We maintain pumping stations for water authorities and build our own field equipment. We need a pump station inspection robot that patrols switch rooms and pump halls between staff visits and sends back what it finds.

1. We will build 40 a year.
2. It patrols indoors by itself on a schedule, at 1 m/s on level floors, for 5 hours on a charge. It runs on 24 V, like our other equipment.
3. It turns round in an aisle 700 mm wide and passes under cable trays at 1,600 mm.
4. It reads a 100 mm dial from 2.5 m, and dials and lamps from 0.7 to 2.1 m above the floor from 1 m in front of them.
5. It takes surface temperatures, records pump noise, and logs room temperature and humidity.
6. From full speed on a level floor it stops within 0.6 m for a person, a stair or an open sump. It also stops if it touches someone ahead, and anyone nearby can stop it by hand.
7. It crosses door sills of 8 mm and ramps of 6 degrees, dry or wet, and stays put on a ramp without power.
8. It does not fall over when pushed at 1.1 m height, from any side, with a fifth of its weight.
9. It weighs at most 65 kg, and one person can roll it away when its battery is flat.
10. Pipes drip on it and the air is damp. It is never hosed.
11. It charges on our docks: two sprung pins, one above the other, 48 mm apart and centred 94 mm above the floor, 29.4 V at 5 A, with an infrared beacon.
12. On site, the battery is changed with the robot standing on the floor, and a drive wheel with the body in place.
13. Visitors meet it on station tours. It should look like a friendly figure with a head, with no frame or cables in view.

**Design reasoning**

**What the stations ask of the base**

I plan on 55 kg, or 540 N. A 6 degree ramp pulls with 540 x sin 6 = 56 N. Starting uphill at 0.5 m/s2 adds 28 N, so the wheels must push with 84 N, or 99 N with about 15 N of rolling drag. A stop from 1 m/s at 1.4 m/s2 takes 0.36 m, plus 0.09 m of reaction: 0.45 m. It needs 77 N of grip.

The aisle settles the plan view. A square base 550 mm wide would sweep 550 x 1.41 = 778 mm when it turns. A round one that turns about its own centre sweeps only its diameter. The widest radius here is the bumper's, 282 mm, so it sweeps 563 mm.

**Six wheels on an uneven floor**

Two drive wheels stand on the centre line, 400 mm apart, with four castors round them. On a rigid plate, six wheels would leave a drive wheel hanging over any dip. Springing the castors would cure that, but the tall body would nod at every stop. So the castors are rigid and the drive wheels are sprung, with 10 mm of travel each way.

Each wheel carrier slides on two 12 mm hard-chromed rods in dry polymer bushes. Two springs of 3.1 N/mm, compressed by 16 mm, press it down with about 100 N. The unit's own 4.3 kg adds 42 N, so a drive wheel bears about 143 N. The pair grips with 172 N dry (friction 0.6) and 86 N wet (0.3).

The wheel's load acts 50 mm outside the rods, and the bushes' centres are 44 mm apart. At a friction of 0.15 they can hold back 2 x 0.15 x 50/44, a third of the spring force, as a wheel drops into a dip. That stays open until it is tested; if a wheel hangs back, the carrier must grow taller to set its bushes further apart.

**Motors inside the wheels**

Between the carriers and the battery's cover only about 78 mm is left on each side, too little for an in-line gearmotor of 150 W. Hub motors of 170 mm diameter need it only for the axle's end and its cable. The 99 N on the ramp is 99 x 0.085 / 2 = 4.2 N m a wheel, against 5 N m rated and 12 N m peak.

Each hub has a spring-applied brake of 4 N m. Together they hold 2 x 4 / 0.085 = 94 N against the ramp's 56 N. Stronger brakes would lift the rear castors: 94 N at the centre of mass, an estimated 306 mm up, makes 29 N m. The castors keep 540 - 286 = 254 N, which at 113 mm gives no more than that. So even these have no margin: the centre of mass has to be measured, and weaker brakes chosen if it lies higher.

**Weight low, tower light**

The base plate is 12 mm steel, 20 mm above the floor. Its 13 kg or so is ballast as well as structure. Five posts and the top blocks of the suspension carry an aluminium deck at 162 mm. On it stand four 30 x 30 profiles with two shelves and a head plate. The shell carries none of this, so the robot can be wired and tested open.

**A camera that looks down at low dials**

The camera's centre is 1,357 mm up. A lift would add mass at the top, and tilting covers the range without one. In an upright cup, the rim, 24 mm below the ball's centre at 52 mm radius, would stop the view 25 degrees below level at the latest. From 1 m that reaches down only to 0.89 m. I lean the pan axis forward by 33 degrees. Straight ahead the lens then runs from 38 degrees below level to 57 above, which covers 0.58 to 2.9 m.

The price is at the sides, where it looks only 4 degrees below level. The robot must turn to face a low dial.

The image is 3,840 pixels over 40 degrees. At 2.5 m that spans 1.82 m, so a 100 mm dial covers 211 pixels.

Pan is a small stepper through 84:21 teeth, rated 0.15 N m at the camera. The moving parts weigh about 0.3 kg. Even 10 mm off the axis they need 0.3 x 9.81 x 0.01 x sin 33 = 0.016 N m. Tilt is a geared stepper inside the ball: 0.034 N m, against 0.014 N m for 0.14 kg at 10 mm.

Seals rubbing on ball and shroud would load these small motors, so their gaps stay open. A lip and a stainless disc lead drips past gears and bearings to two drains, and a hose takes them out under the base plate.

**Seeing people and edges**

A safety laser scanner looks out of a low slot. Four laser sensors beside it meet the floor about 740 mm ahead of the front castors, in the tracks of all the wheels, against a stop of 450 mm. Eight drop sensors beside the castors guard turning and reversing. A switch strip covers the front 148 degrees. These and the two stop buttons act through a two-channel safety relay, not through the computer.

One stop button is on the rear panel, the other on the chest, both 956 mm up. As the body is lowered, only about 22 mm are free between the skin there and the head plate, too little for the 47 mm that the button needs behind its panel. A sintered housing, bonded on and painted with the body, brings it 32 mm out. Its head still ends 10 mm behind the bumper's face. Its lead shares the bumper's plug.

**Skins and processes for 40 a year**

Injection tools for shells this size would not pay at 40 a year. Head and body are vacuum-formed ABS, 3.6 mm thick, each in a front and a rear half, bonded, filled and painted as one. Forming asks for draft and generous radii, and its scatter asks for laps with play: 2 mm under the head, 2.4 mm at the skirt. Small shapes with compound curves are sintered in PA12. Plates are laser-cut. Carriers and guide blocks are milled, with the bores for each pair of rods made in one set-up.

**Bought parts, power and cables**

Motors, castors, scanner, relay, computer, router, cameras and battery are bought. The pack gives 25.9 V x 20.8 Ah = 539 Wh, or 108 W over 5 hours. Computer, router, relay, scanner, contactor, brakes and floor sensors take 63 W, which leaves 45 W for driving, losses and the rest.

An 80 mm fan blows filtered air in at the rear, and it leaves past the castors. At half its rated 64 m3/h, 100 W warms the air by about 9 degrees.

Power runs up one tower post and data up the opposite one. The wheel cables hang in slack loops. The camera's leads pass through the hollow spindle, which turns 176 degrees each way. Plugs on one unit are keyed apart, except those of the two like wheel motors and of the twelve floor sensors.

**Assembly and service**

Castors and suspension go on the base plate, then the battery's tunnel, the skirt, the finished deck and the tower. The wheels go in from below. The painted body is lowered over the tower, and the head and camera follow.

The battery slides out to the rear once four screws release the contact block and three plugs are pulled. For a wheel, the robot stands on blocks and the lower hatch is opened for the plug. Wheel, axle and cap then drop through the base plate, with 3 mm to spare at each end of the tyre.

**Check against the brief**

- Yearly volume: met; no part needs an injection mould.
- Speed: met, at 112 rpm; 150 W at 5 N m allows 286 rpm. 24 V: met. Five hours: to be tested, as the margin is thin; the loads within the 45 W have to be added up first.
- Aisle: met by calculation. The body sweeps only 563 mm, but the field for slow driving reaches 100 mm past the bumper. With it the robot would stop when it faces a wall nearer than 382 mm to its centre, and would need an aisle of about 770 mm. Standing and turning on the spot therefore have a scanner field of their own, 20 mm past the bumper, against 15 mm to stop. That takes 563 + 2 x 20 = 603 mm and leaves 48 mm a side; false trips near walls have to be tested. Height: met, 1,411 mm.
- Dial heights: met straight ahead. Legibility at 2.5 m: to be tested.
- Temperature, sound and climate: a thermal imager, two microphones and a climate sensor are fitted; their quality is to be tested.
- Stopping: 0.45 m by calculation, to be tested. Wet grip exceeds the need by only 9 N. The touch strip covers the front only, and its 8 mm give way less than even the slowest stop takes: the force on a person has to be worked out, and a deeper strip fitted if it is too high; reversing is held to 0.1 m/s under three sonars. A stop button at the back alone would be out of reach for someone in front, so the second one is on the chest.
- Sills: 8 mm needs 152 N x 21/23.5 = 136 N at the front castors, 151 N with the drag. Met dry, with 172 N; missed from rest in the wet, where about 4 mm is the limit even without drag. A rolling start is to be tested.
- Ramps: met dry, at 0.3 m/s, and the brakes hold there without power. Wet, a start needs 99 N against 86 N of grip: missed on these tyres, and to be tested on better ones. With both drive wheels at the bottom of their travel, wet grip falls to about 48 N, or 40 N when the bushes hold back, against the 56 N: staying put is missed there, and the robot could slide. Sill and ramp both call for drive tyres with a wet friction of 0.55, to be found and tested: 0.55 x 286 = 157 N on the sill, only 6 N above its need, and 40 x 0.55 / 0.3 = 73 N here against 56 N. They may wear faster.
- Push: missed in some directions. I estimate that it falls at 90 to 110 N, 17 to 20% of its weight, and two castors lift at about 30 N. The base must reach at least 37 mm further out all round, with a thinner plate so that it gets no heavier on the sill: a fifth of the weight needs 0.2 x 1,100 = 220 mm of lever, and the weakest side has 90 x 1,100 / 540 = 183 mm. It then sweeps 563 + 2 x 37 = 637 mm and takes 637 + 2 x 20 = 677 mm with the turning field, which leaves only about 11 mm a side in the aisle; the new wheel positions have to be worked out, and push and turning tested with them.
- Mass: met, at an estimated 55 kg. Rolling by hand: the brakes release on a fully flat pack too. From the pack's own line they would then open only with the hand charger plugged in, and its lead would limit the way. So the release has a small battery of its own under the lower shelf, kept charged from that line: 0.7 A for 15 minutes takes 0.18 of its 0.8 Ah. The effort, about 15 N, is to be tested.
- Drips: to be tested; the robot is not sealed. Damp air: not shown. The fan draws it over bare circuit boards, and the wheel springs are bare steel; both need a coating.
- Dock: met for the contacts' pitch and height, the beacon (two receivers) and 5 A (7.5 A fuse). The charge module's diodes take some of the 29.4 V; how full the pack then gets has to be worked out.
- Battery change: met; the 96 mm pack passes a 102 mm notch. Wheel change: the way down is clear, but on the right the motor's plug must pass a grommet that holds eight other leads; to be tested.
- Looks: head, ears and closed skins are there; visitors must judge.

The model below still lacks three changes, the drive tyres for wet floors, the wider base and the coatings against damp. I won't release it for building until all three are settled.

design.py (build123d, millimetres) builds the pieces and their assembly, and ends with product, the parts list, where each made piece names the folder of its shop programs. Its other words: bodies: what moves as one, the first standing still; joins: how the copies of a body hold; joints: a tree, each at 0 in the pose drawn; stops: copies that meet at the end of a range; couples: gears, screws, belts and cables; rolls: how it runs on the floor; springs: their two ends; cables: drawn only; order: each copy with the way it comes from, and how far; show: about six seconds of the product at work; along: threaded on before the wire is fixed; yearly: how many are made in a year; spec: the ratings, loads, sizes and flows of such a product; drives: what moves each axis; tools: tool points with their payload. Part 1 of 5:

FILE: design.py
"""Pump station inspection robot: a two-wheel patrol base with a laser scanner, a pillar body and a pan-tilt camera in its forehead.
The front is -y, the robot's left is +x."""

import functools
import math

from build123d import *


ON = (Align.CENTER, Align.CENTER, Align.MIN)
UNDER = (Align.CENTER, Align.CENTER, Align.MAX)
SIDES = (1, -1)
CLEAR = {2: 2.4, 2.5: 2.9, 3: 3.4, 4: 4.5, 5: 5.5, 6: 6.6, 8: 9}  # clearance holes
CLINCH = {4: (5.4, 7.9, 2)}  # self-clinching nuts: hole, body diameter and height
TIGHT = 0.02  # a pressed seat is this much under size
SINK = 2.24  # a countersunk head's diameter over its thread's, ISO 10642


def polar(r, degrees):
    return r * math.cos(math.radians(degrees)), r * math.sin(math.radians(degrees))


def grid(x, y):
    """The corners of a rectangle about the origin."""
    return [(a * x / 2, b * y / 2) for a in SIDES for b in SIDES]


WALL = 3.6
GLUE, SEAM_GLUE = 0.1, 0.15  # bond lines
HEIGHT = 1411
SEAM_Z = 1099
WAIST_Z = 146  # the body's lower edge
WAIST_R = 270
HEAD_A, HEAD_B = 225, 195  # half width and half depth at the seam
BODY_LINES = [
    (152, WAIST_R, WAIST_R), (228, WAIST_R, WAIST_R), (228, 249, 210), (600, 238, 214), (SEAM_Z, HEAD_A, HEAD_B),
]  # z, half width, half depth: the poles of two curves
BROW_Z, BROW_A, BROW_R = 1293, 220, 113
RIDGE, CROWN_FALL = 4, 3.5  # the crown falls to the front and rear from a narrow flat
RUN_ON = 45  # the skins run on past their trim lines
NECK_H, NECK_PLAY, SHOULDER = 22, 2, 50  # the lap under the head: formed shells stray by 1.1 a side, their walls by 0.5
SHOULDER_Z = SEAM_Z + 1.4  # the head's rim stands 1 above the shoulder
NECK_BOSS, NECK_HOLE = (11, 9), 12  # tapered bosses reach through the neck, and the head is screwed against them
EAR = dict(z=1168, out=264, plan=140, r=44)
POD = dict(z=551, out=275, plan=160, r=36)
BLEND = 5
SLOT_Z, SLOT_H, SLOT_BACK, SLOT_PLAN, SLOT_R, SLOT_DRAFT, SLOT_EDGE = 235, 38, 222, 400, 12, 10, 10
WINDOW_W, WINDOW_R, WINDOW_Z = 90, 6, (222, 253)
SILL_Y, SILL_Z, SILL_LEAN, SILL_H = -240, 213, 35, 32  # the window's lower part is cut from above
SCOOP_R, SCOOP_Y, SCOOP_Z, SCOOP_EDGE, SCOOP_DRAFT = 65, -166, 1341, 7, 5
WELL_D, WELL_DEPTH = 122, 105
SLEEVE_WALL, SLEEVE_END, SEAL_Z, SEAL_T, SEAL_GAP = 4, -102, (-100, -90), 3, 2  # the well's lining; the cup squeezes its seal by a third
SLEEVE_TOP, SLEEVE_SLANT = -46.5, 8  # its rim is cut back to a blunt edge
NOSE_Z, NOSE_D, NOSE_LENS, NOSE_SUNK = 1168, 36, 20, 2
NOSE_Y = -(HEAD_B - 1.6)  # the face at the nose
NOSE_RING_L, NOSE_FLANGE_D, NOSE_FLANGE_T, NOSE_WINDOW_D, NOSE_WINDOW_T = 2.6, 42, 1.6, 24, 2
NOSE_END, NOSE_SEAT = -NOSE_RING_L - NOSE_FLANGE_T, -1.7
POD_LENS_Y, POD_LENS_L, POD_LENS_Z, POD_LENS_X = 0.3, 57, (562, 590), 220
MIC_D, MIC_H, MIC_TURN = 9.7, 4.5, 54  # a microphone behind each ear
HEAD_SCREW_Z, HEAD_SCREW_TURNS = SEAM_Z + 13, (24, 47)
PANEL_Y, PANEL_Z, PANEL_W, PANEL_H, PANEL_T = 172, 880, 172, 252, 2  # the service panel at the rear
DOOR_Y, DOOR_Z = 188, 430  # a plain cover below it, for the fuses, the control board and the plugs
HATCH_W, HATCH_H, HATCH_R = 140, 220, 10
PANEL_SCREWS = [(x, z) for x in (-78, 78) for z in (-112, 0, 112)]
FRONT_STOP_Y, FRONT_STOP_Z = -232, 956  # the second stop button stands out from the chest, so that its contacts pass the head plate
HOUSING_D, HOUSING_BORE, HOUSING_T, HOUSING_L = 60, 46, 3, 45
STRAP_W, STRAP_L, STRAP_T, STRAP_Z = 40, 160, 4, (340, 840)  # straps behind the bonded seams
CROWN_GAP = 12  # between the head's two straps
PLATE_Z, PLATE_T, PLATE_R = 20, 12, 257  # the black plate under the skirt
FLOOR = PLATE_Z + PLATE_T
SKIRT_R, SKIRT_TOP_R, SKIRT_TOP, SKIRT_EDGE = 254, 264, 152, 7  # the body laps over its rim with 2.4 of play
SKIRT_LEAN = math.degrees(math.atan2(SKIRT_TOP_R - SKIRT_R, SKIRT_TOP - FLOOR))
SKIRT_OPEN, SKIRT_SCREW_R, SKIRT_TAB = 246, 239, 20
SKIRT_TURNS = (0, 74, 106, 180, 254, 286)
CONTACT_Z, CONTACT_PITCH, CONTACT_L, CONTACT_W, CONTACT_T, CONTACT_BLOCK = 94, 48, 70, 20, 5, 9  # charging contacts at the rear
SPACER_D, SPACER_L, SPACER_HOLE, TAG_LIFT = 8, 10, 8.2, 0.05
CONTACT_SUNK = CONTACT_BLOCK + WALL + TAG_LIFT - SPACER_L  # contact, spacer and terminal are clamped metal to metal
BAY_W, BAY_Z, BAY_R, BAY_PLAY = 102, 39, 5, 0.5  # the battery's way out, a notch in the skirt that the contact block closes
LAP_W, LAP_Z, LAP_T, LAP_PLAY, LAP_SCREW_TURN, LAP_SCREW_Z = 144, (34, WAIST_Z - 2), 4, 0.1, 14, (54, 130)  # the block's flange
RECEIVER_X, RECEIVER_D, RECEIVER_L = 22, 10, 12  # two eyes for the dock's beacon
SONAR_TURN, SONAR_Z, SONAR_D, SONAR_L = 22, 120, 20, 16  # two in the skirt and one between the contacts watch the rear
BUMPER_ARC, BUMPER_Z, BUMPER_H, BUMPER_T, RAIL_T = 148, 157, 16, 8, 3
BUMPER_GROOVE, BUMPER_GROOVE_Z = 1.6, 4  # along the strip, above its middle
RAIL_R = WAIST_R + 0.5
RAIL_TURNS, BUMPER_LEAD_TURN = (-66, 0, 66), 69
RING_INSET = 2 * WALL + NECK_PLAY + GLUE

# Wheels, castors, suspension and battery
WHEEL_D, WHEEL_W, TRACK = 170, 48, 400
AXLE_Z, AXLE_D, AXLE_FLATS = WHEEL_D / 2, 16, 14
WELL_X, WELL_L, WELL_R = (172, 228), WHEEL_D + 6, 16  # a wheel comes out downward through the base plate
AXLE_WAY_X, AXLE_WAY_W = 118, 54  # and so do its axle and the cap
CASTOR_R, CASTOR_TURNS, CASTOR_OPEN = 188, (46, 134, 226, 314), 118  # as far out as the skirt lets them swivel, with 5 round each tread
BRIDGE_T, BRIDGE_CORNER, BRIDGE_SCREWS = 6, 10, [polar(68, turn) for turn in (72, 180, 288)]  # a plate on three spacers, over each castor
SHEET, SHEET_R = 3, 4  # shelves and brackets, and their inner bend radius
GUIDE_X, ROD_D, ROD_PITCH, ROD_SEAT, TRAVEL = 150, 12, 90, 5, 10
GUIDE_W, GUIDE_L, GUIDE_T, GUIDE_SCREW_Y = 32, 124, 12, 14
CARRIER_W, CARRIER_H, CAP_L, CAP_T, CAP_SCREWS, CAP_THREAD = 36, 50, 49, 8, grid(18, 31), 16
CARRIER_Z = (AXLE_Z - CARRIER_H / 2, AXLE_Z + CARRIER_H / 2)
CAP_Z = AXLE_Z - AXLE_FLATS / 2
STOP_T, BUFFER_D, BUFFER_H = 15, 25, 30
GUIDE_TOP = CARRIER_Z[1] + TRAVEL + BUFFER_H  # the top block's underside
# Both ends of a rod stand in bored seats. Seats and bushes are each bored in one set-up, to 0.02 in pitch, against 0.1 or more of play in a bush.
ROD_FOOT = FLOOR - ROD_SEAT
ROD_L = GUIDE_TOP + ROD_SEAT - ROD_FOOT
ROD_FIT = ROD_D - 0.05  # 11.95 under its chrome
TAP_DRILL, DRILL_POINT, DRILL_PAST, BAR_EDGE = 5, 1.5, 4, 0.6  # for M6
RECESS_L, RECESS_Z = CAP_L + 1, 0.5 - AXLE_FLATS / 2  # the cap stands clear of the recess, so that it squeezes the flats
AXLE_SLOT, CARRIER_R, GUIDE_R, LEAD_IN = AXLE_D + 0.1, 6, 4, 0.5
HUB_IN = TRACK / 2 - WHEEL_W / 2 - GUIDE_X  # along the axle, from the carrier's middle
HUB_OUT, HUB_R, AXLE_END = HUB_IN + WHEEL_W, 68, -CARRIER_W / 2 - 4
BRAKE_D, BRAKE_L, BRAKE_Z, BRAKE_GAP = 70, 20, HUB_IN + 12, 0.2  # inside the hub, on the axle
# 3.1 N/mm a spring; each drive wheel bears 143 N of the 556. Their grip, 172 N dry and 86 N wet, pushes the front castors (152 N) from rest up a sill of
# 10 dry or 4 wet. The castors keep 270 N: 32 N m against the 29 N m of the hardest stop, and 35 N m sideways. A push on the neck that passes this leans
# the robot by 2 degrees, until the far wheel hangs on its stop rings; it takes 70 N to lean it further, and 90 to 110 N to overturn it.
SPRING_D, SPRING_WIRE, SPRING_COILS, SPRING_FREE = 18, 1.8, 8, 53
BATTERY, BATTERY_Y, BATTERY_R = (96, 290, 78), 45, 8  # it slides out to the rear, between the castors
BATTERY_FRONT, BATTERY_REAR = (BATTERY_Y + side * BATTERY[1] / 2 for side in (-1, 1))
HANDLE, HANDLE_Z = (76, 26, 8), 29  # width, reach and bar
TRAY_W, TRAY_L, TRAY_T, TRAY_Y, TRAY_SUNK, TRAY_SCREWS = 64, 304, 8, 60, 2, [(0, y) for y in (-100, 0, 100)]
BATTERY_Z = FLOOR + TRAY_T
PAD, PAD_T, PAD_Z = (60, 14), 6, BATTERY_Z + 15
BATTERY_PLAY = 0.75 * PAD_T  # pads hold it at the rear, top and sides, squeezed by a quarter; 2.8 is left over the largest pack on the thickest tray
PAD_SEAT = BATTERY_REAR + BATTERY_PLAY
COVER_T, COVER_L, COVER_FLANGE, COVER_LIP, COVER_SCREWS = 1.5, 210, 19, 28, grid(128, 160)
COVER_FLARE, COVER_FLARE_TURN = 14, 30  # the lead-in at its mouth
COVER_TOP = TRAY_T + BATTERY[2] + BATTERY_PLAY + COVER_T / 2
COVER_X, COVER_Y = BATTERY[0] / 2 + BATTERY_PLAY + COVER_T / 2, BATTERY_FRONT + (COVER_L - COVER_T) / 2
COVER_RELIEF = 4 * COVER_T
# Two drop sensors stand outside each castor, one in its track and one in the drive wheel's. They look down from the deck through tubes.
DROP_R, DROP_SPREAD, DROP_SCREW_X, DROP_W, DROP_H = 240, 13, 13, 18, 26
SIGHT_D, SIGHT_WALL, SIGHT_L = 16, 1, 125
FOOT_T = 2  # the mounting flanges of bought units

# Deck, tower and what they carry
DECK_Z, DECK_T, DECK_R = GUIDE_TOP + GUIDE_T, 5, 261  # its rim backs the shell behind the bumper
DECK = DECK_Z + DECK_T
POST_D, POST_THREAD, POSTS = 16, 14, [*grid(248, 136), (0, -140)]
DRIVER_Y, DRIVER, DRIVER_SCREWS = 164, (150, 97, 31), grid(142, 60)
DECK_WAYS, WAY_D, WAY_BORE = [(side * 106, DRIVER_Y) for side in SIDES], 40, 32
DECK_NOTCH_R = 24  # the bumper's nuts and its lead pass here
TRIM_ARC, TRIM_TURNS, TRIM_WALL, TRIM_LIP, TRIM_NOSE = 52, (57, 123, 237, 303), 1.5, 8, 5.2
GUARD_W, GUARD_L, GUARD_R, GUARD_WALL, GUARD_EAR = 58, 114, WHEEL_D / 2 + 7, 2, (16, 3)
GUARD_SCREWS = [(TRACK / 2 - GUIDE_X, side * 68) for side in SIDES]
SCANNER_Y, SCANNER_Z, SCANNER_W, SCANNER_BASE, SCANNER_H = -202, 171, 60, 42, 80
SCANNER_SCREWS, BRACKET_W, BRACKET_SCREWS = [(22, 24), (-22, 24)], 110, [(44, -195), (-44, -195)]
SCANNER_BACK, SCANNER_PORT_Z, SCANNER_PORT_D = SCANNER_Y + SCANNER_W / 2, SCANNER_Z + SCANNER_SCREWS[0][1], 18
BRACKET_WALL, BRACKET_SLOT = SCANNER_BACK + SHEET / 2, 2
# Four beams cross in front of the scanner's window and meet the floor 740 ahead of the castors: the upper in the drive wheels' tracks, the lower in the castors'.
EDGE_BEAMS = [((36, -200, 254), 20, 20), ((38, -198, 238), 19, 14)]  # a sensor's face, its degrees down and its degrees inward
EDGE_D, EDGE_L, BRACKET_NOTCH = 12, 24, (19, 22, 3)  # the notches pass the lower leads: width, depth and corner radius
BOX_Y, BOX, BOX_SCREWS = -105, (150, 30, 24), [(70, 0), (-70, 0)]  # it gathers the leads of the edge and drop sensors
BOX_PITCH, BOX_PORT_D = (20, 14), 8
MOUNT_T, MOUNT_Z, MOUNT_WALL, MOUNT_SLEEVE, MOUNT_SCREWS = 12, (252, 262), 2.5, (6, 19), [(20, 256), (-20, 256)]
DIN_Y, DIN_L, DIN_SCREW_X = 10, 280, 117  # mounting rail TS 35 x 7.5, EN 60715
DIN_H, DIN_W, END_CLAMP = 7.5, 35, (6, 48, 28)
DIN_UNITS = {
    "Charge module": (32, 90, 80), "Release fuse": (8, 60, 56), "Fuse holder": (17.5, 80, 62), "Plus block": (28, 66, 50), "Minus block": (28, 66, 50),
    "Precharge module": (17.5, 90, 66), "Contactor": (36, 85, 66), "Converter": (32, 124, 102), "Safety relay": (67.5, 98, 100),
}
TOWER, PROFILE = grid(200, 156), 30
TOWER_X, TOWER_Y = TOWER[0]
TOWER_CORE, TOWER_THREAD = 6.8, 22
GROOVE, LIP = 8, 2.1
SHELF_Z, SHELF_FLANGE, SHELF_SCREW = (470, 760), 46, 28
SHELF_W, SHELF_WALL = 2 * TOWER_X - PROFILE - 2, TOWER_Y + (PROFILE + SHEET) / 2
SHELF_EAR = (2 * TOWER_X + PROFILE, SHELF_FLANGE - 4 * SHEET, 4)  # length, height, corner radius
COMPUTER_Y, COMPUTER, COMPUTER_SCREWS = -35, (160, 105, 58), grid(150, 80)
ROUTER_Y, ROUTER, ROUTER_SCREWS = -35, (124, 80, 28), grid(114, 50)
ANTENNAS, ANTENNA_D, ANTENNA_L, SMA_D, SMA_PITCH, SMA_L = grid(76, 56), 10, 110, 6.35, 0.7, 8  # on SMA sockets, 1/4-36
CLIMATE_Y, CLIMATE, CLIMATE_SCREWS = 25, (64, 28, 18), [(27, 0), (-27, 0)]
BOARD_T = 1.6
CONTROL_Y, CONTROL, CONTROL_SCREWS = 54, (150, 66), grid(142, 58)
RESERVE_Y, RESERVE, RESERVE_SCREWS = 54, (112, 60, 32), grid(102, 20)  # the brakes' release battery, under the lower shelf
CONTROL_PLUGS = {
    name: (17 * (k - 3.5), y)
    for y, row in (
        (25, ("supply", "charge", "dock", "gauge", "can", "sonar", "stop", "fan")),
        (-25, ("lamp right", "climate", None, None, "service", "computer", "camera", "lamp left")),
    )
    for k, name in enumerate(row)
    if name
}
MOTION_Y, MOTION, MOTION_SCREWS = -72, (84, 60), grid(76, 52)
MOTION_PLUGS = {"tilt": (-21, -23), "home": (0, -23), "service": (19, -23), "pan": (-18, 23), "link": (18, 23)}
RING_H, RING_W, RING_TURNS, RING_SCREW_TURNS = 15, 28, 54, (-36, -12, 12, 36)
HEAD_PLATE_T, HEAD_PLATE = 5, SEAM_Z + NECK_H - RING_H
TOWER_L = HEAD_PLATE - HEAD_PLATE_T - DECK
HEAD_PLATE_LINE = [(55, -178), (168, -112), (206, -46), (206, 46), (168, 112), (100, 125)]
HEAD_WAY = (100, -39)
HOSE_D, HOSE_WAY, HOSE_HOLE = 8, (-106, -53), 14  # hose 8 x 6: it leads the camera's drain down the right front post and out under the base plate
FUNNEL, FUNNEL_Z, FUNNEL_WALL, FUNNEL_SCREW_X, FUNNEL_EAR = (40, 27, 20), 1222, 1.5, 26, (62, 3, 12)  # width, reach and depth
SPOUT_X, SPOUT_D, SPOUT_BORE, SPOUT_L = -15, 6.4, 4.4, 12
EYES, EYE_D, EYE_L, EYE_COLLAR, EYE_RING = [(150, -20), (-150, 20)], 8, 13, (20, 6), (36, 20)  # DIN 580 M8, to hoist it by
USB_AT, USB, USB_SCREWS = (115, 25), (110, 36, 20), [(50, 0), (-50, 0)]
PANEL_UNITS = {"stop": (0, 76), "release": (-48, 76), "reset": (-44, 18), "main": (40, 18), "charge": (-4, 14), "fan": (-25, -62), "speaker": (42, -62)}
PANEL_HOLES = {"stop": 22.3, "release": 22.3, "reset": 22.3, "main": 22.3, "charge": 16.2}
PANEL_BODIES = {**dict.fromkeys(("reset", "release"), (22, 29, 10, 36)), "main": (22, 34, 8, 40), "charge": (16, 19, 4, 16)}  # thread, collar, height, depth
SPEAKER_W, SPEAKER_SCREWS = 52, grid(42, 42)
SPEAKER_DEEP = 32
PLUG_IN, PLUG_OUT, KEY_W, KEY_PITCH = 6, 10, 1.5, 1.8
SIGNAL, POWER = ({code: f"{kind} plug {code}".removesuffix(" A") for code in codes} for kind, codes in (("Signal", "ABCDEF"), ("Power", "ABCDE")))
PLUGS = {  # width, height and the key's place: a plug enters only a socket of its own code
    name: (*size, KEY_PITCH * (k - (len(codes) - 1) / 2)) for codes, size in ((SIGNAL, (12, 9)), (POWER, (20, 12))) for k, name in enumerate(codes.values())
}
COUPLERS = {"Panel socket": (138, 18, 18), "Bumper socket": (36, 18, 18), "Dock socket": (48, 20, 18), "Camera socket": (64, 14, 12)}  # for what comes off
COUPLER_SCREWS = {name: [(side * (size[0] / 2 - 4), 0) for side in SIDES] for name, size in COUPLERS.items()}
PANEL_SOCKET_Y, BUMPER_SOCKET_X, BUMPER_SOCKET_Z, DOCK_SOCKET_Y = 78, 62, -25, 195
FILTER_W, FILTER_T = 82, 4
HOLDER, HOLDER_WALL = (28, 24, 10), 1.5  # width, reach from the post, length along it
HOLDERS = {  # heights on the power, the stop circuit's, the data and the drain's post
    (-1, 1): (430, 620, 700), (1, 1): (430, 620, 700), (1, -1): (660, 830, 1000), (-1, -1): (400, 700, 1000),
}

# Pan-tilt camera; heights along the pan axis count from the ball's centre
CAM_LEAN, CAM_Y, CAM_Z = 33, -181, 1357
CAMERA = Location((0, CAM_Y, CAM_Z), (CAM_LEAN, 0, 0))
TILT_UP = 67  # the lens stands this far above the cup's rim
BALL = CAMERA * Rot(-TILT_UP, 0, 0)  # the lens looks along its -y
PAN_RANGE, TILT_RANGE = [-176, 176], [TILT_UP - 90, TILT_UP + 5]
BALL_R, BALL_X, BALL_WALL, BALL_SIDE = 42, 26, 2, 3
LENS_FLAT, WINDOW_D, WINDOW_T, WINDOW_SUNK, APERTURE = 37.5, 27, 1.5, 0.7, 20
VISOR_TURN, VISOR_SEAM = 42, 0.4  # the seam round the ball's face, from the lens's axis
BALL_IN = BALL_X - BALL_SIDE
WINDOW_SEAT = LENS_FLAT - WINDOW_SUNK - WINDOW_T
BLOCK_W, BLOCK_Y, BLOCK_SCREWS = 26, (-7.5, -22), [(-15, 7), (-15, -7)]  # the camera block
LID_R, LID_SCREWS, TRUNNION_D, TRUNNION_BORE = 31, [(6, 25.5), (6, -25.5)], 10, 8
SHROUD_R, SHROUD_FOOT_R, SHROUD_FOOT, SHROUD_WALL, SHROUD_GAP, SHROUD_SILL = 44.5, 51, -27, 1.8, 0.7, -15
SILL_GROOVE, SILL_GROOVE_Z = (14, 1.2, 0.6), -18.5  # under the ball's window: length, height and depth
SHROUD_BACK = 30  # behind the ball it is closed up to this angle
SHROUD_SCREWS, LUG_TOP = [(31.3, 17), (-31.3, 17)], 6
ARM_X, ARM_W, YOKE_Z, ARM_SCREWS = (27.5, 35), 32, (-49, -45), [(10, -45.7), (-10, -45.7)]
ARM_R = 13  # round the tilt axis
PEG_R, PEG_D, PEG_END, PEG_PLAY = 14, 6, 30.5, 0.3  # the tilt stop
SHAFT_PLAY, SHAFT_SCREW_X, SHAFT_SCREW_L, SHAFT_INSERT_Y, SHAFT_INSERT_L = 0.2, sum(ARM_X) / 2, 10, 11.5, 4
LID_HOLE, LID_RECESS = 2.5, (5, 1.5)
CUP_R, CUP_RIM_R, CUP_MOUTH_R, CUP_TOP, CUP_KNEE, CUP_FOOT, CUP_WALL = 60, 55.5, 51.8, -24, -72, -115, 3
SOUND_HOLE_Z = -52
# Drips that pass the running gaps fall from the cup's lip or the ball onto a disc over the gears, and leave by two drains at the cup's lowest point.
CUP_LIP_R, CUP_LEAD_IN, DRIP_DISC_D, DRIP_DISC_T = 50.6, 1.5, 83, 0.6
DRAINS, DRAIN_D, DAM_T, DAM_H = [(side * 7.5, -53.5) for side in SIDES], 5, 1.5, 4  # the dam stands round the socket
CUP_SCREWS, CUP_FLOAT, CUP_WASHER = [polar(42, turn) for turn in (90, 190, 350)], 2, (12, 4.3, 1)  # the cup finds the middle of its well
CAMERA_SOCKET_Y, CAMERA_SOCKET = -18, (47, 14)  # its nose stands in the cup's floor, where a hand reaches it
MODULE, GEAR_TEETH, PINION_TEETH, BACKLASH = 0.6, 84, 21, 0.05
PAN_MOTOR_Y = MODULE * (GEAR_TEETH + PINION_TEETH) / 2
GEAR_Z, GEAR_SCREWS = (-55.5, -50.5), [polar(12, turn) for turn in (0, 120, 240)]
INDEX_Y, INDEX_W, INDEX_DEEP = -20.5, 4, 3  # the home track under the gear
PINION_Z, PINION_HUB, PINION_SCREW_Z = (-63, -56, -50.5), 10.8, -59.5
PAN_BEARING, TILT_BEARING = (17, 26, 5), (10, 19, 5)  # 6803-2RS and 6800-2RS
TRUNNION_SHOULDER, TRUNNION_END = 12.5, ARM_X[0] + TILT_BEARING[2] + 0.5
HUB_D, HUB_Z, PAN_PLATE_D, PAN_PLATE_Z = 32, (-80.5, -60.5), 100, (-71, -68)
HUB_LAND = 23.6  # touches the outer rings only
HUB_SLIP = 0.02  # the upper bearing comes on the spindle and slides into its seat
PAN_SCREWS = [polar(45.5, turn) for turn in (30, 150, 270)]
PAN_PIN, PAN_PIN_D, PAN_PIN_L, PAN_LUG_L, PAN_LUG_Z = (-46, 0), 3, 20, 7, (-55, -42)  # the pan stop: a pin in the plate, a lug on the drive arm
PAN_LUG_W = 2 * PAN_PIN[0] * math.sin(math.radians(PAN_RANGE[0])) - PAN_PIN_D
SENSOR_SCREW, SENSOR_HOLE, SENSOR_HOLE_D = (0, -31), (14, -30), 6
SPINDLE_BORE, SPINDLE_END, FLANGE_D, FLANGE_T, SHOULDER_D, SPIGOT_D, SPIGOT_TOP = 12, -84, 31, 4, 19.5, 16, -48.5
STAND_W, STAND_TOP, STAND_FOOT = 100, (-40, 56), 27
THERMAL_HOLE, THERMAL_SCREWS = 18.6, [(10.5, 10.5), (-10.5, -10.5)]
THERMAL_W, THERMAL_DEEP, THERMAL_LENS = 28, 24, 33

# Swivel castor 63
CASTOR_D = 63  # wheel diameter
CASTOR_W = 22  # tread width
CASTOR_H = 82  # total height, floor to plate top
CASTOR_PL = 60  # plate length
CASTOR_PW = 60  # plate width
CASTOR_PT = 2  # plate thickness
CASTOR_HX = 48  # bolt holes apart, along the plate's length
CASTOR_HY = 48  # bolt holes apart, along its width
CASTOR_HOLE = 6.2  # bolt hole
CASTOR_OFF = 22  # axle behind the swivel axis
CASTOR_HUB = 27  # hub length, between the fork's legs
CASTOR_AXLE = 6  # axle bolt
CASTOR_T = 2  # fork sheet thickness
CASTOR_RACE = 40  # diameter of the swivel bearing
CASTOR_RH = 8  # height of the swivel bearing

# Flanged polymer bush 12 x 18 x 12
BUSH_BORE = 12.1  # 12 D11, once it is pressed in
BUSH_OD = 18  # outside diameter
BUSH_L = 12  # length in all, flange included
BUSH_FLANGE = 24  # flange diameter
BUSH_T = 3  # flange thickness
BUSH_CH = 0.4  # chamfers

# Hammer nut, slot 8, M5
HAMMER_THREAD = 5  # thread diameter
HAMMER_L = 16  # length of the hammer head, across the groove
HAMMER_W = 7.8  # width of the head, which passes the opening
HAMMER_B = 4.2  # thickness under the lips
HAMMER_BEVEL = 1.8  # bevel at the head's lower ends
HAMMER_RIB = 1.6  # height of the neck that stands in the opening

# Standoff M3 x 10
STANDOFF_M = 3  # both threads, major diameter
STANDOFF_PITCH = 0.5  # thread pitch
STANDOFF_L = 10  # length of the hexagon, the height that it gives
STANDOFF_STUD = 6  # stud length
STANDOFF_AF = 5.5  # width across flats
STANDOFF_DEPTH = 6  # female thread depth

# Emergency stop button 22 mm
STOP_D = 22  # threaded body in the hole
STOP_COLLAR = 29.5  # collar diameter
STOP_COLLAR_H = 11  # collar height
STOP_HEAD = 40  # mushroom head diameter
STOP_HEAD_H = 19  # head height
STOP_RISE = 39  # head's top above the panel
STOP_TRAVEL = 5  # travel to the latch
STOP_PANEL = 2  # panel thickness that it is drawn for
STOP_MAX_PANEL = 5  # thickest panel
STOP_NUT = 29  # fixing ring diameter
STOP_NUT_H = 6  # fixing ring height
STOP_DEEP = 47  # depth behind the panel's front
STOP_BLOCK_W = 10  # width of one contact block
STOP_BLOCK_L = 38  # length of the contact blocks
STOP_BLOCKS = 2  # contact blocks side by side
STOP_SCREW = 5.5  # head of a terminal screw, turned from behind

# Fan 80 x 25
FAN_S = 80  # side of the square frame
FAN_T = 25  # depth of the frame
FAN_P = 71.5  # pitch of the four screw holes
FAN_HOLE = 4.3  # screw hole
FAN_FL = 4  # thickness of each of the two flanges
FAN_BORE = 76.4  # air duct's inner diameter
FAN_HUB = 35  # rotor hub's diameter
FAN_BLADES = 7  # blades
FAN_ARMS = 4  # struts that hold the motor
FAN_ARM = 3  # depth of the struts
FAN_WIRE = 1.4  # lead's outer diameter

# Stepper motor NEMA 11
PAN_MOTOR_S = 28  # side of the square flange
PAN_MOTOR_L = 32  # body length behind the flange's face
PAN_MOTOR_P = 23  # pitch of the four screw holes
PAN_MOTOR_HOLE = 2.5  # tapped screw holes
PAN_MOTOR_DEEP = 2.5  # depth of the screw hole
PAN_MOTOR_PILOT = 22  # centring boss's diameter
PAN_MOTOR_PH = 2  # centring boss's height
PAN_MOTOR_D = 5  # shaft diameter
PAN_MOTOR_SL = 20  # shaft's length from the flange's face
PAN_MOTOR_FRONT = 6  # front end cap's thickness
PAN_MOTOR_REAR = 8  # rear end cap's thickness
PAN_MOTOR_CH = 2.5  # chamfer of the four corners
PAN_MOTOR_WIRE = 1  # lead's outer diameter

# Geared stepper motor 28 mm
TILT_MOTOR_CAN = 28  # can diameter
TILT_MOTOR_CAN_H = 19  # can height behind the ears' face
TILT_MOTOR_OFFSET = 8  # shaft axis from the can's centre
TILT_MOTOR_EAR_PITCH = 35  # between the two screw holes
TILT_MOTOR_WIDTH = 42  # width over the ears
TILT_MOTOR_EAR_W = 7  # ear width
TILT_MOTOR_EAR_T = 0.8  # ear thickness
TILT_MOTOR_HOLE = 4.2  # screw hole
TILT_MOTOR_BOSS = 9  # diameter of the shaft's boss
TILT_MOTOR_BOSS_H = 1.5  # height of the boss
TILT_MOTOR_SHAFT = 5  # shaft diameter
TILT_MOTOR_SHAFT_L = 10  # shaft end from the ears' face
TILT_MOTOR_FLATS = 3  # across the shaft's two flats
TILT_MOTOR_FLATS_L = 6  # length of the flats
TILT_MOTOR_BOX_W = 14.6  # width of the wire cover
TILT_MOTOR_BOX_OUT = 17  # wire cover's outer face from the can's centre

# Circlip DIN 471, 17
CIRCLIP_T = 1  # ring thickness
CIRCLIP_LUG = 3.8  # height of the lugs, across the ring
CIRCLIP_B = 2.3  # ring's width opposite the gap
CIRCLIP_HOLE = 1.7  # plier holes
CIRCLIP_WIDE = 3.4  # width of a lug, along the ring
CIRCLIP_GROOVE = 16.2  # groove diameter
CIRCLIP_GAP = 3.3  # gap between the lugs, fitted


def facing(point, way):
    """A place at a point, with its z along a direction."""
    return Location(Plane(origin=point, z_dir=way))


def slab(x, y, z):
    """A box between two values on each axis."""
    return Solid.make_box(abs(x[1] - x[0]), abs(y[1] - y[0]), abs(z[1] - z[0]), Plane((min(x), min(y), min(z))))


def turned(profile):
    """A solid of revolution about z, from its (radius, height) corners."""
    with BuildPart() as part:
        with BuildSketch(Plane.XZ):
            Polygon(*profile, align=None)
        revolve(axis=Axis.Z)
    return part.part


def bent(line, t, r):
    """The section of a sheet whose middle runs through the corners of a line, with inner radius r."""
    points = [Vector(*p) for p in line]
    ways = [(b - a).normalized() for a, b in zip(points, points[1:])]
    pairs = list(zip(ways[:1] + ways, ways + ways[-1:]))
    mitres = [Vector(-(u + v).Y, (u + v).X) * (t / 2 / (1 + u.dot(v))) for u, v in pairs]
    with BuildSketch() as section:
        Polygon(*[p - m for p, m in zip(points, mitres)], *[p + m for p, m in zip(points, mitres)][::-1], align=None)
        for p, m, (u, v) in list(zip(points, mitres, pairs))[1:-1]:
            inward = m * math.copysign(1, u.cross(v).Z)
            for corner, radius in ((p + inward, r), (p - inward, r + t)):
                fillet(section.vertices().sort_by_distance(corner)[0], radius)
    return section.sketch


def mirrored(half):
    """A line that is symmetric about x = 0, from the corners of its right half."""
    return [(-x, y) for x, y in half[::-1]] + half


def oval(z, a, b):
    """A level ellipse of the shells, starting at the rear."""
    return Pos(0, 0, z) * Rot(0, 0, 90) * Face(Wire(Edge.make_ellipse(b, a)))


def blister(z, out, plan, r, inset, side):
    """An ear or a hip pod: a lying disc with a round rim, most of it inside the shell."""
    with BuildPart() as disc:
        with BuildSketch(Plane.XZ):
            SlotOverall(2 * (plan - inset), 2 * (r - inset))
            split(bisect_by=Plane.YZ)
        revolve(axis=Axis.Z)
    return Pos(side * (out - plan), 0, z) * Rot(0, 0, 110 + 90 * side) * disc.part


def head_size(z, inset=0.0):
    """Half width and half depth of the head's straight part."""
    a = HEAD_A + (BROW_A - HEAD_A) * (z - SEAM_Z) / (BROW_Z - SEAM_Z)
    return a - inset, a * HEAD_B / HEAD_A - inset


def on_head(z, turn, inset=0.0):
    """A place on the head's skin, facing out; turn counts from the left side toward the rear."""
    (a, b), (c, s) = head_size(z, inset), polar(1, turn)
    return facing((a * c, b * s, z), Vector(b * c, a * s, 0).normalized() + Vector(0, 0, (HEAD_A - BROW_A) / (BROW_Z - SEAM_Z)))


def body_size(z):
    """Half width and half depth of the body."""
    if not BODY_LINES[0][0] < z < SEAM_Z:
        return head_size(z) if z >= SEAM_Z else (WAIST_R, WAIST_R)
    curves = [Edge.make_bezier(*[(row[k], row[0]) for row in BODY_LINES]) for k in (1, 2)]
    return tuple(curve.find_intersection_points(Axis((0, z, 0), (1, 0, 0)))[0].X for curve in curves)


@functools.cache
def head_skin(inset=0.0):
    low, top, r = SEAM_Z - RUN_ON, HEIGHT - inset, BROW_R - inset
    brow = Vector(head_size(BROW_Z, inset)[1], BROW_Z)
    crown = brow + Vector(-r, 0) + Vector(*polar(r, 90 - CROWN_FALL))
    front = Line((head_size(low, inset)[1], low), brow) + RadiusArc(brow, crown, -r) + Line(crown, (RIDGE, top))
    side = HEIGHT + 0.2 - BROW_Z - inset  # the radius seen from the front
    rows = [front @ (k / 28) for k in range(29)]
    wide = [head_size(min(p.Y, BROW_Z), inset)[0] - side + math.sqrt(side**2 - max(p.Y - BROW_Z, 0) ** 2) for p in rows]
    return Solid.make_loft([oval(p.Y, a, p.X).outer_wire() for p, a in zip(rows, wide)])


@functools.cache
def body_skin(inset=0.0):
    levels = [WAIST_Z - RUN_ON + k * (SEAM_Z + NECK_H - WAIST_Z + 2 * RUN_ON) / 32 for k in range(33)]
    return Solid.make_loft([oval(z, *(v - inset for v in body_size(z))).outer_wire() for z in levels])


@functools.cache
def neck_skin(inset=0.0):
    """All that lies under the shoulder or inside the neck."""
    step, flare = WALL + NECK_PLAY + inset, 70
    root = SHOULDER_Z - inset * math.tan(math.radians(45 - SHOULDER / 2))
    low, top = root - flare * math.tan(math.radians(SHOULDER)), SEAM_Z + NECK_H + RUN_ON - 2
    wide = head_size(root, step - flare)
    rows = [(0, 2 * WAIST_R, 1.8 * WAIST_R), (low, *wide), (root, *head_size(root, step)), (top, *head_size(top, step))]
    return Solid.make_loft([oval(*row).outer_wire() for row in rows], ruled=True)


@functools.cache
def head_form(inset=0.0):
    """The head as one solid; with the wall as inset, the room inside it."""
    with BuildPart() as head:
        add(head_skin(inset))
        for side in SIDES:
            add(blister(**EAR, inset=inset, side=side))
            fillet(head.edges(Select.NEW), BLEND + inset)
        with BuildSketch(Plane.XY.offset(SCOOP_Z)):  # the scoop round the camera
            with BuildLine():
                bowl = CenterArc((0, SCOOP_Y), SCOOP_R + inset, SCOOP_DRAFT, 90 - SCOOP_DRAFT)
                mouth = bowl @ 0 - (bowl % 0) * SCOOP_R
                Polyline(bowl @ 0, mouth, (0, mouth.Y), bowl @ 1)
            make_face()
        revolve(axis=Axis((0, 0, SCOOP_Z), (0, 1, 0)), mode=Mode.SUBTRACT)
        fillet(head.edges(Select.NEW), SCOOP_EDGE - inset)
    return head.part


def slot_cutter(inset):
    reach = 80
    half, flare = SLOT_H / 2 + inset * math.tan(math.radians(45 - SLOT_DRAFT / 2)), reach * math.tan(math.radians(SLOT_DRAFT))
    back = SLOT_PLAN - inset
    with BuildPart() as ring:
        with BuildSketch(Plane.XZ) as groove:
            Polygon((back, -half), (back + reach, -half - flare), (back + reach, half + flare), (back, half), align=None)
            fillet(groove.vertices().group_by(Axis.X)[0], SLOT_R + inset)
        revolve(axis=Axis.Z)
    return Pos(0, SLOT_PLAN - SLOT_BACK, SLOT_Z) * ring.part


def recess_cutter(inset, y, z):
    depth, flare, grow = 75, 21, 8 + 0.76 * inset
    with BuildPart() as recess:
        for rise, more in ((0, grow), (depth, grow + flare)):
            with BuildSketch(Plane.XZ.offset(inset - y - rise)), Locations((0, z)):
                RectangleRounded(PANEL_W + 2 * more, PANEL_H + 2 * more, HATCH_R + more)
        loft()
        fillet(recess.faces().sort_by(Axis.Y)[0].edges(), BLEND + inset)
    return recess.part


@functools.cache
def body_form(inset=0.0):
    """The body as one solid; with the wall as inset, the room inside it."""
    with BuildPart() as body:
        add(body_skin(inset))
        for side in SIDES:
            add(blister(**POD, inset=inset, side=side))
            fillet(body.edges(Select.NEW), BLEND + inset)
        for cutter, place in ((slot_cutter, ()), (recess_cutter, (PANEL_Y, PANEL_Z)), (recess_cutter, (DOOR_Y, DOOR_Z))):
            add(cutter(inset, *place), mode=Mode.SUBTRACT)
            fillet(body.edges(Select.NEW), SLOT_EDGE - inset)
        add(neck_skin(inset), mode=Mode.INTERSECT)
        edge, root = (
            body.edges().filter_by_position(Axis.Z, SHOULDER_Z - 4 * WALL, SHOULDER_Z + 0.1).filter_by(lambda e: e.length > 100).group_by(Axis.Z, tol_digits=0)[k]
            for k in (0, -1)
        )
        fillet(edge, WALL + 3 - inset)
        fillet(root, 1 + inset)
    return body.part


def skirt_form(inset=0.0, top=SKIRT_TOP):
    lean = (SKIRT_TOP_R - SKIRT_R) / (SKIRT_TOP - FLOOR)
    with BuildPart() as tub:
        with BuildSketch(Plane.XZ) as half:
            Polygon((0, FLOOR + inset), *[(SKIRT_R + lean * (z - FLOOR) - inset * math.hypot(1, lean), z) for z in (FLOOR + inset, top)], (0, top), align=None)
            fillet(half.vertices().group_by(Axis.Y)[0].sort_by(Axis.X)[-1], SKIRT_EDGE - inset)
        revolve(axis=Axis.Z)
    return tub.part


def half_shell(form, side, z):
    """The front (-1) or rear (1) half of a shell between two heights."""
    return (form(0.0) & slab((-400, 400), (side * SEAM_GLUE / 2, side * 400), z)) - form(WALL)


def sunk_hole(d, depth):
    """A countersunk clearance hole down from z = 0, as a solid to subtract."""
    head = SINK * d / 2
    rim = [(0, 1), (head + 1, 1), (CLEAR[d] / 2, CLEAR[d] / 2 - head), (CLEAR[d] / 2, -depth), (0, -depth)]
    return Solid.revolve(Face(Wire.make_polygon([(r, 0, z) for r, z in rim])), 360, Axis.Z)


def on_skirt(z, turn=0):
    """A place on the skirt's skin, facing out; turn counts from the rear."""
    return Rot(0, 0, turn) * Location((0, SKIRT_R + (z - FLOOR) * math.tan(math.radians(SKIRT_LEAN)), z), (-90 - SKIRT_LEAN, 0, 0))


def bay_prism(w, low, top, r):
    """An outline about the battery's opening, drawn out through the skirt's rear."""
    with BuildPart() as prism:
        with BuildSketch(Plane.XZ.offset(-PAD_SEAT)), Locations((0, (low + top) / 2)):
            RectangleRounded(w, top - low, r)
        extrude(amount=PAD_SEAT - WAIST_R - LAP_T)
    return prism.part


CONTACT_AT = on_skirt(CONTACT_Z)
LAP_SCREWS = [on_skirt(z, side * LAP_SCREW_TURN) for side in SIDES for z in LAP_SCREW_Z]
RECEIVERS = [CONTACT_AT * Pos(side * RECEIVER_X, 0, CONTACT_BLOCK) for side in SIDES]
SONARS = [on_skirt(SONAR_Z, -side * SONAR_TURN) for side in SIDES]
MIDDLE_SONAR = CONTACT_AT * Pos(0, 0, CONTACT_BLOCK)
CONTACT_ROWS = [CONTACT_AT * Pos(0, side * CONTACT_PITCH / 2) for side in SIDES]
HEAD_SCREWS = [on_head(HEAD_SCREW_Z, 90 - side * (90 - turn)) for side in SIDES for turn in HEAD_SCREW_TURNS]
MICS = [on_head(EAR["z"], 90 - side * (90 - MIC_TURN)) for side in SIDES]
RAIL_SCREWS = [facing((*polar(WAIST_R, 270 + turn), BUMPER_Z), (*polar(1, 270 + turn), 0)) for turn in RAIL_TURNS]
BUMPER_LEAD = facing((*polar(WAIST_R, 270 + BUMPER_LEAD_TURN), BUMPER_Z), (*polar(1, 270 + BUMPER_LEAD_TURN), 0))
SILL = Location((0, SILL_Y, SILL_Z), (90 - SILL_LEAN, 0, 0))
PANEL = Location((0, PANEL_Y, PANEL_Z), (90, 180, 0))  # seen from behind: x to the right, y up
DOOR = Location((0, DOOR_Y, DOOR_Z), (90, 180, 0))
HATCHES = [PANEL, DOOR]
FRONT_STOP = Location((0, FRONT_STOP_Y, FRONT_STOP_Z), (90, 0, 0))


def make_head_front():
    with BuildPart() as shell:
        add(half_shell(head_form, -1, (SEAM_Z, HEIGHT + 1)))
        with Locations(CAMERA):
            Cylinder(WELL_D / 2, WELL_DEPTH, align=UNDER, mode=Mode.SUBTRACT)
        with Locations(facing((0, NOSE_Y, NOSE_Z), (0, -1, 0))):
            Cylinder(NOSE_D / 2, 6 * WALL, mode=Mode.SUBTRACT)
    return shell.part


SEAL_R = CUP_R + SEAL_GAP


def make_well_sleeve():
    """Bonded behind the camera's well, it carries the seal that closes the head round the cup."""
    inner, outer = WELL_D / 2, WELL_D / 2 + SLEEVE_WALL
    with BuildPart() as sleeve:
        with Locations(CAMERA):
            add(turned([(SEAL_R, SLEEVE_END), (outer, SLEEVE_END), (outer, CUP_TOP), (inner, CUP_TOP), (inner, SEAL_Z[1]), (SEAL_R, SEAL_Z[1])]))
        split(bisect_by=Plane(CAMERA * Location((0, 0, SLEEVE_TOP), (-SLEEVE_SLANT, 0, 0))), keep=Keep.BOTTOM)
        add(head_form(WALL + GLUE), mode=Mode.INTERSECT)
    return sleeve.part


def make_head_rear():
    with BuildPart() as shell:
        add(half_shell(head_form, 1, (SEAM_Z, HEIGHT + 1)))
        with Locations(*HEAD_SCREWS):
            add(sunk_hole(4, 2 * WALL), mode=Mode.SUBTRACT)
        with Locations(*MICS):
            Cylinder(MIC_D / 2 + GLUE / 2, 4 * WALL, mode=Mode.SUBTRACT)
    return shell.part


def make_body_front():
    with BuildPart() as shell:
        add(half_shell(body_form, -1, (WAIST_Z, SEAM_Z + NECK_H)))
        with BuildSketch(Plane.XZ.offset(SLOT_BACK - 15)), Locations((0, sum(WINDOW_Z) / 2)):  # the scanner's window
            RectangleRounded(WINDOW_W, WINDOW_Z[1] - WINDOW_Z[0], WINDOW_R)
        extrude(amount=50, mode=Mode.SUBTRACT)
        with BuildSketch(Plane(SILL)), Locations((0, SILL_H / 2)):
            RectangleRounded(WINDOW_W, SILL_H, WINDOW_R)
        extrude(amount=26, both=True, mode=Mode.SUBTRACT)
        with Locations(FRONT_STOP):
            Cylinder(HOUSING_BORE / 2, HOUSING_L, align=UNDER, mode=Mode.SUBTRACT)
        with Locations(*RAIL_SCREWS, BUMPER_LEAD):
            Cylinder(CLEAR[3] / 2, 4 * WALL, mode=Mode.SUBTRACT)
    return shell.part


def pod_window(side):
    return slab((side * POD_LENS_X, side * 300), (-10, POD_LENS_L), POD_LENS_Z)

def make_body_rear():
    with BuildPart() as shell:
        add(half_shell(body_form, 1, (WAIST_Z, SEAM_Z + NECK_H)))
        for hatch in HATCHES:
            with BuildSketch(Plane(hatch)):
                RectangleRounded(HATCH_W, HATCH_H, HATCH_R)
                with Locations(*PANEL_SCREWS):
                    Circle(2.5)  # for M4 inserts
            extrude(amount=2 * WALL, both=True, mode=Mode.SUBTRACT)
        for side in SIDES:
            add(pod_window(side), mode=Mode.SUBTRACT)
        with Locations(*HEAD_SCREWS):
            Cylinder(NECK_HOLE / 2, 6 * WALL, mode=Mode.SUBTRACT)
    return shell.part


def skirt_opening():
    """The skirt's floor is cut away but for a rim and six tabs."""
    with BuildSketch() as opening:
        Circle(SKIRT_OPEN)
        with Locations(*[Rot(0, 0, turn) * Pos(SKIRT_SCREW_R + SKIRT_TAB / 2, 0) for turn in SKIRT_TURNS]):
            SlotCenterToCenter(SKIRT_TAB, SKIRT_TAB, mode=Mode.SUBTRACT)
        fillet([v for v in opening.vertices() if math.hypot(v.X, v.Y) > SKIRT_OPEN - 0.1 and abs(v.Y) > 1], 6)
    return opening.sketch


def make_skirt():
    with BuildPart() as skirt:
        add(skirt_form())
        add(skirt_form(WALL, SKIRT_TOP + 1), mode=Mode.SUBTRACT)
        extrude(skirt_opening(), amount=FLOOR + 2 * WALL, mode=Mode.SUBTRACT)
        with Locations(*[(*polar(SKIRT_SCREW_R, turn), FLOOR) for turn in SKIRT_TURNS]):
            Cylinder(CLEAR[5] / 2, 4 * WALL, mode=Mode.SUBTRACT)
        add(bay_prism(BAY_W, BAY_Z, SKIRT_TOP + 2 * BAY_R, BAY_R), mode=Mode.SUBTRACT)
        with Locations(*LAP_SCREWS):
            Cylinder(2.5, 4 * WALL, mode=Mode.SUBTRACT)  # for M4 inserts
        with Locations(*SONARS):
            Cylinder((SONAR_D + GLUE) / 2, 4 * WALL, mode=Mode.SUBTRACT)
    return skirt.part


def seam_strap(z):
    """Bonded behind the side seam of the body's halves."""
    with BuildPart() as strap:
        add(body_skin(WALL + GLUE) & slab((0, 300), (-STRAP_W / 2, STRAP_W / 2), (z - STRAP_L / 2, z + STRAP_L / 2)))
        add(body_skin(WALL + GLUE + STRAP_T), mode=Mode.SUBTRACT)
    return strap.part


def make_lower_strap():
    return seam_strap(STRAP_Z[0])


def make_upper_strap():
    return seam_strap(STRAP_Z[1])


def make_head_strap():
    """Bonded behind the head's seam, from the ear to the middle of the crown."""
    with BuildPart() as strap:
        add(head_skin(WALL + GLUE) & slab((CROWN_GAP / 2, 300), (-STRAP_W / 2, STRAP_W / 2), (EAR["z"] + EAR["r"] + 3 * BLEND, HEIGHT)))
        add(head_skin(WALL + GLUE + STRAP_T), mode=Mode.SUBTRACT)
    return strap.part


RING_SCREWS = [(polar(head_size(HEAD_SCREW_Z, RING_INSET + 17)[0], turn)[0], polar(head_size(HEAD_SCREW_Z, RING_INSET + 17)[1], turn)[1]) for turn in RING_SCREW_TURNS]
HEAD_INSERTS = [place * Pos(0, 0, -WALL - GLUE) for place in HEAD_SCREWS]


def neck_tab(side):
    """Bonded into the neck across the seam; its bosses locate it in the neck, carry the body and hold the inserts for the head."""
    a, b = head_size(HEAD_SCREW_Z, RING_INSET)
    with BuildPart() as tab:
        loft([oval(z, *head_size(z, RING_INSET)) for z in (HEAD_PLATE, HEAD_PLATE + RING_H)])
        extrude(oval(HEAD_PLATE, a - RING_W, b - RING_W), amount=RING_H, mode=Mode.SUBTRACT)
        with BuildSketch(Plane.XY.offset(HEAD_PLATE)):
            x, y = polar(a, RING_TURNS)[0], polar(b, RING_TURNS)[1]
            Polygon((0, 0), *[(side * p, q) for p, q in ((2 * x, -2 * y), (2 * a, 0), (2 * x, 2 * y))[::side]], align=None)
        extrude(amount=RING_H, mode=Mode.INTERSECT)
        with Locations(*[(side * x, y, HEAD_PLATE) for x, y in RING_SCREWS]):
            Cylinder(CLEAR[5] / 2, RING_H, align=ON, mode=Mode.SUBTRACT)
        with Locations(*[place for place in HEAD_INSERTS if place.position.X * side > 0]):
            Cone(NECK_BOSS[0] / 2, NECK_BOSS[1] / 2, RING_INSET - WALL + 1, align=UNDER)
            Cylinder(2.5, 11, align=UNDER, mode=Mode.SUBTRACT)  # for M4 inserts
    return tab.part


def make_neck_tab_left():
    return neck_tab(1)


def make_neck_tab_right():
    return neck_tab(-1)


POD_LAMP = (POD_LENS_X + 6, POD_LENS_L / 2, POD_LENS_Z[0] + 12)


def make_pod_lens_left():
    """The dark lens on a hip pod, with a seat for its status lamp."""
    with BuildPart() as lens:
        add(body_form(0.0) & slab((POD_LAMP[0], 300), (POD_LENS_Y, POD_LENS_L - GLUE), (POD_LENS_Z[0] + GLUE, POD_LENS_Z[1] - GLUE)))
        with Locations(facing(POD_LAMP, (1, 0, 0))):
            Cylinder(2.55, 8.5, align=ON, mode=Mode.SUBTRACT)
    return lens.part


def make_pod_lens_right():
    with BuildPart() as lens:
        add(mirror(make_pod_lens_left(), Plane.YZ, mode=Mode.PRIVATE))
    return lens.part


NOSE_RING = facing((0, NOSE_Y + NOSE_SUNK, NOSE_Z), (0, -1, 0))
NOSE_OUTSIDE = [(NOSE_D / 2 - GLUE, 0), (NOSE_D / 2 - GLUE, -NOSE_RING_L), (NOSE_FLANGE_D / 2, -NOSE_RING_L), (NOSE_FLANGE_D / 2, NOSE_END)]
NOSE_INSIDE = [((NOSE_WINDOW_D + GLUE) / 2, NOSE_END), ((NOSE_WINDOW_D + GLUE) / 2, NOSE_SEAT), (NOSE_LENS / 2, NOSE_SEAT), (NOSE_LENS / 2, 0)]


def make_nose_ring():
    return turned(NOSE_OUTSIDE + NOSE_INSIDE)


def make_stop_housing():
    """Bonded on the body's front, it carries the second stop button."""
    hole, bore, outside = PANEL_HOLES["stop"] / 2, HOUSING_BORE / 2, HOUSING_D / 2
    with BuildPart() as housing:
        with Locations(FRONT_STOP):
            add(turned([(hole, 0), (outside - 2, 0), (outside, -2), (outside, -HOUSING_L), (bore, -HOUSING_L), (bore, -HOUSING_T), (hole, -HOUSING_T)]))
        add(body_skin(-GLUE), mode=Mode.SUBTRACT)
    return housing.part


def make_bumper_rail():
    with BuildPart() as rail:
        with BuildSketch(Plane.XZ.rotated((0, 0, 270 - BUMPER_ARC / 2))), Locations((RAIL_R + RAIL_T / 2, BUMPER_Z)):
            Rectangle(RAIL_T, BUMPER_H)
        revolve(axis=Axis.Z, revolution_arc=BUMPER_ARC)
        with Locations(*RAIL_HEADS):
            add(sunk_hole(3, 2 * RAIL_T), mode=Mode.SUBTRACT)
        with Locations(BUMPER_LEAD):
            Cylinder(CLEAR[3] / 2, 4 * RAIL_T, mode=Mode.SUBTRACT)
    return rail.part


RAIL_HEADS = [place * Pos(0, 0, RAIL_R + RAIL_T - WAIST_R - 0.05) for place in RAIL_SCREWS]


def make_bumper_edge():
    """A rubber switch edge with one contact chamber."""
    with BuildPart() as edge:
        with BuildSketch(Plane.XZ.rotated((0, 0, 270 - BUMPER_ARC / 2))) as section:
            with Locations((RAIL_R + RAIL_T + BUMPER_T / 2 + 0.05, BUMPER_Z)):
                Rectangle(BUMPER_T, BUMPER_H)
                fillet(section.vertices().group_by(Axis.X)[-1], 3)
                SlotOverall(BUMPER_H - 6, BUMPER_T - 4.5, rotation=90, mode=Mode.SUBTRACT)
                with Locations((BUMPER_T / 2, BUMPER_GROOVE_Z)):
                    Circle(BUMPER_GROOVE / 2, mode=Mode.SUBTRACT)
        revolve(axis=Axis.Z, revolution_arc=BUMPER_ARC)
    return edge.part


def make_contact_block():
    """The battery's door: it carries the charging contacts, and its stalk presses the battery home."""
    with BuildPart() as block:
        with BuildSketch(Plane(CONTACT_AT).offset(CONTACT_BLOCK)):
            RectangleRounded(CONTACT_L + 12, CONTACT_PITCH + CONTACT_W + 12, 8)
        extrude(amount=-CONTACT_BLOCK)
        fillet(block.faces().sort_by(Axis.Y)[-1].edges(), 2)
        add((skirt_form(-LAP_T) & bay_prism(LAP_W, *LAP_Z, 2 * BAY_R)) - skirt_form(-LAP_PLAY))
        add((skirt_form(-1) & bay_prism(BAY_W - 2 * BAY_PLAY, BAY_Z + BAY_PLAY, LAP_Z[1] - BAY_R, BAY_R)) - skirt_form(WALL))  # spigot
        with BuildSketch(Plane(CONTACT_AT).offset(-WALL)):  # a flat for the terminals
            RectangleRounded(CONTACT_L, CONTACT_PITCH + 16, 4)
        extrude(amount=-WALL, mode=Mode.SUBTRACT)
        with BuildSketch(Plane.XZ.offset(-PAD_SEAT)), Locations((0, PAD_Z)):
            RectangleRounded(*PAD, 2)
        extrude(amount=PAD_SEAT - SKIRT_R)
        with Locations(*LAP_SCREWS):
            Cylinder(CLEAR[4] / 2, 4 * LAP_T, mode=Mode.SUBTRACT)
        with Locations(*RECEIVERS):
            Cylinder(RECEIVER_D / 2 + GLUE, 4 * CONTACT_BLOCK, mode=Mode.SUBTRACT)
        with Locations(MIDDLE_SONAR):
            Cylinder(SONAR_D / 2 + GLUE, 4 * CONTACT_BLOCK, mode=Mode.SUBTRACT)
        for row in CONTACT_ROWS:
            with BuildSketch(Plane(row).offset(CONTACT_BLOCK)):
                RectangleRounded(CONTACT_L + 0.6, CONTACT_W + 0.6, 4.3)
            extrude(amount=-CONTACT_SUNK, mode=Mode.SUBTRACT)
        with Locations(*CONTACT_ROWS):
            Cylinder(SPACER_HOLE / 2, 4 * CONTACT_BLOCK, mode=Mode.SUBTRACT)
    return block.part


def make_charging_contact():
    with BuildPart() as contact:
        with BuildSketch():
            RectangleRounded(CONTACT_L, CONTACT_W, 4)
        extrude(amount=-CONTACT_T)
        add(sunk_hole(5, CONTACT_T), mode=Mode.SUBTRACT)
    return contact.part


def panel_blank():
    with BuildSketch() as blank:
        RectangleRounded(PANEL_W, PANEL_H, HATCH_R)
        with Locations(*PANEL_SCREWS):
            Circle(CLEAR[4] / 2, mode=Mode.SUBTRACT)
    return blank.sketch


def make_hatch_cover():
    with BuildPart() as cover:
        extrude(panel_blank(), amount=PANEL_T)
    return cover.part


def make_service_panel():
    with BuildPart() as panel:
        with BuildSketch():
            add(panel_blank())
            for name, d in PANEL_HOLES.items():
                with Locations(PANEL_UNITS[name]):
                    Circle(d / 2, mode=Mode.SUBTRACT)
            for name, screws, d, across, rows in (("fan", grid(FAN_P, FAN_P), 4, FAN_BORE, 9), ("speaker", SPEAKER_SCREWS, 3, SPEAKER_W - 8, 5)):
                with Locations(PANEL_UNITS[name]):
                    with Locations(*screws):
                        Circle(CLEAR[d] / 2, mode=Mode.SUBTRACT)
                    for y in [8 * (k - rows // 2) for k in range(rows)]:  # grille
                        with Locations((0, y)):
                            SlotOverall(round(math.sqrt(across**2 - 4 * y * y)) - 2, 4.5, mode=Mode.SUBTRACT)
        extrude(amount=PANEL_T)
    return panel.part


# Chassis

UNITS = [Rot(0, 0, turn) * Pos(GUIDE_X, 0) for turn in (0, 180)]  # the left and the right wheel unit
BRIDGES = [Rot(0, 0, turn) * Pos(CASTOR_R, 0) for turn in CASTOR_TURNS]
RODS = [(0, side * ROD_PITCH / 2) for side in SIDES]
GUIDE_SCREWS = [(0, side * GUIDE_SCREW_Y) for side in SIDES]
DROPS = [Rot(0, 0, turn + side * DROP_SPREAD) * Pos(DROP_R, 0) * Rot(0, 0, 90) for turn in CASTOR_TURNS for side in SIDES]  # their y points inward
DROP_SCREWS = [(side * DROP_SCREW_X, 0) for side in SIDES]
DIN_SCREWS = [(side * DIN_SCREW_X, DIN_Y) for side in SIDES]


def spots(places, points):
    """The points of a pattern at each of the places."""
    return [tuple((place * Pos(*point)).position)[:2] for place in places for point in points]


def shifted(points, y):
    return [(p, q + y) for p, q in points]


def bore_through(pattern):
    """In a sketch: the holes of a table of diameters and their places."""
    for d, points in pattern:
        with Locations(*points):
            Circle(d / 2, mode=Mode.SUBTRACT)


PLATE_THREADS = [
    (6, spots(BRIDGES, BRIDGE_SCREWS)),
    (5, shifted(COVER_SCREWS, COVER_Y) + shifted(TRAY_SCREWS, TRAY_Y) + [polar(SKIRT_SCREW_R, turn) for turn in SKIRT_TURNS]),
]
ROD_FEET = spots(UNITS, RODS)


def make_battery_tray():
    """The battery slides on it, above the skirt's sill."""
    with BuildPart() as tray:
        with BuildSketch():
            RectangleRounded(TRAY_W, TRAY_L, 8)
        extrude(amount=TRAY_T)
        with Locations(*[(x, y, TRAY_T) for x, y in TRAY_SCREWS]):
            CounterSinkHole(CLEAR[5] / 2, SINK * 5 / 2 + TRAY_SUNK, TRAY_T, 90)
    return tray.part
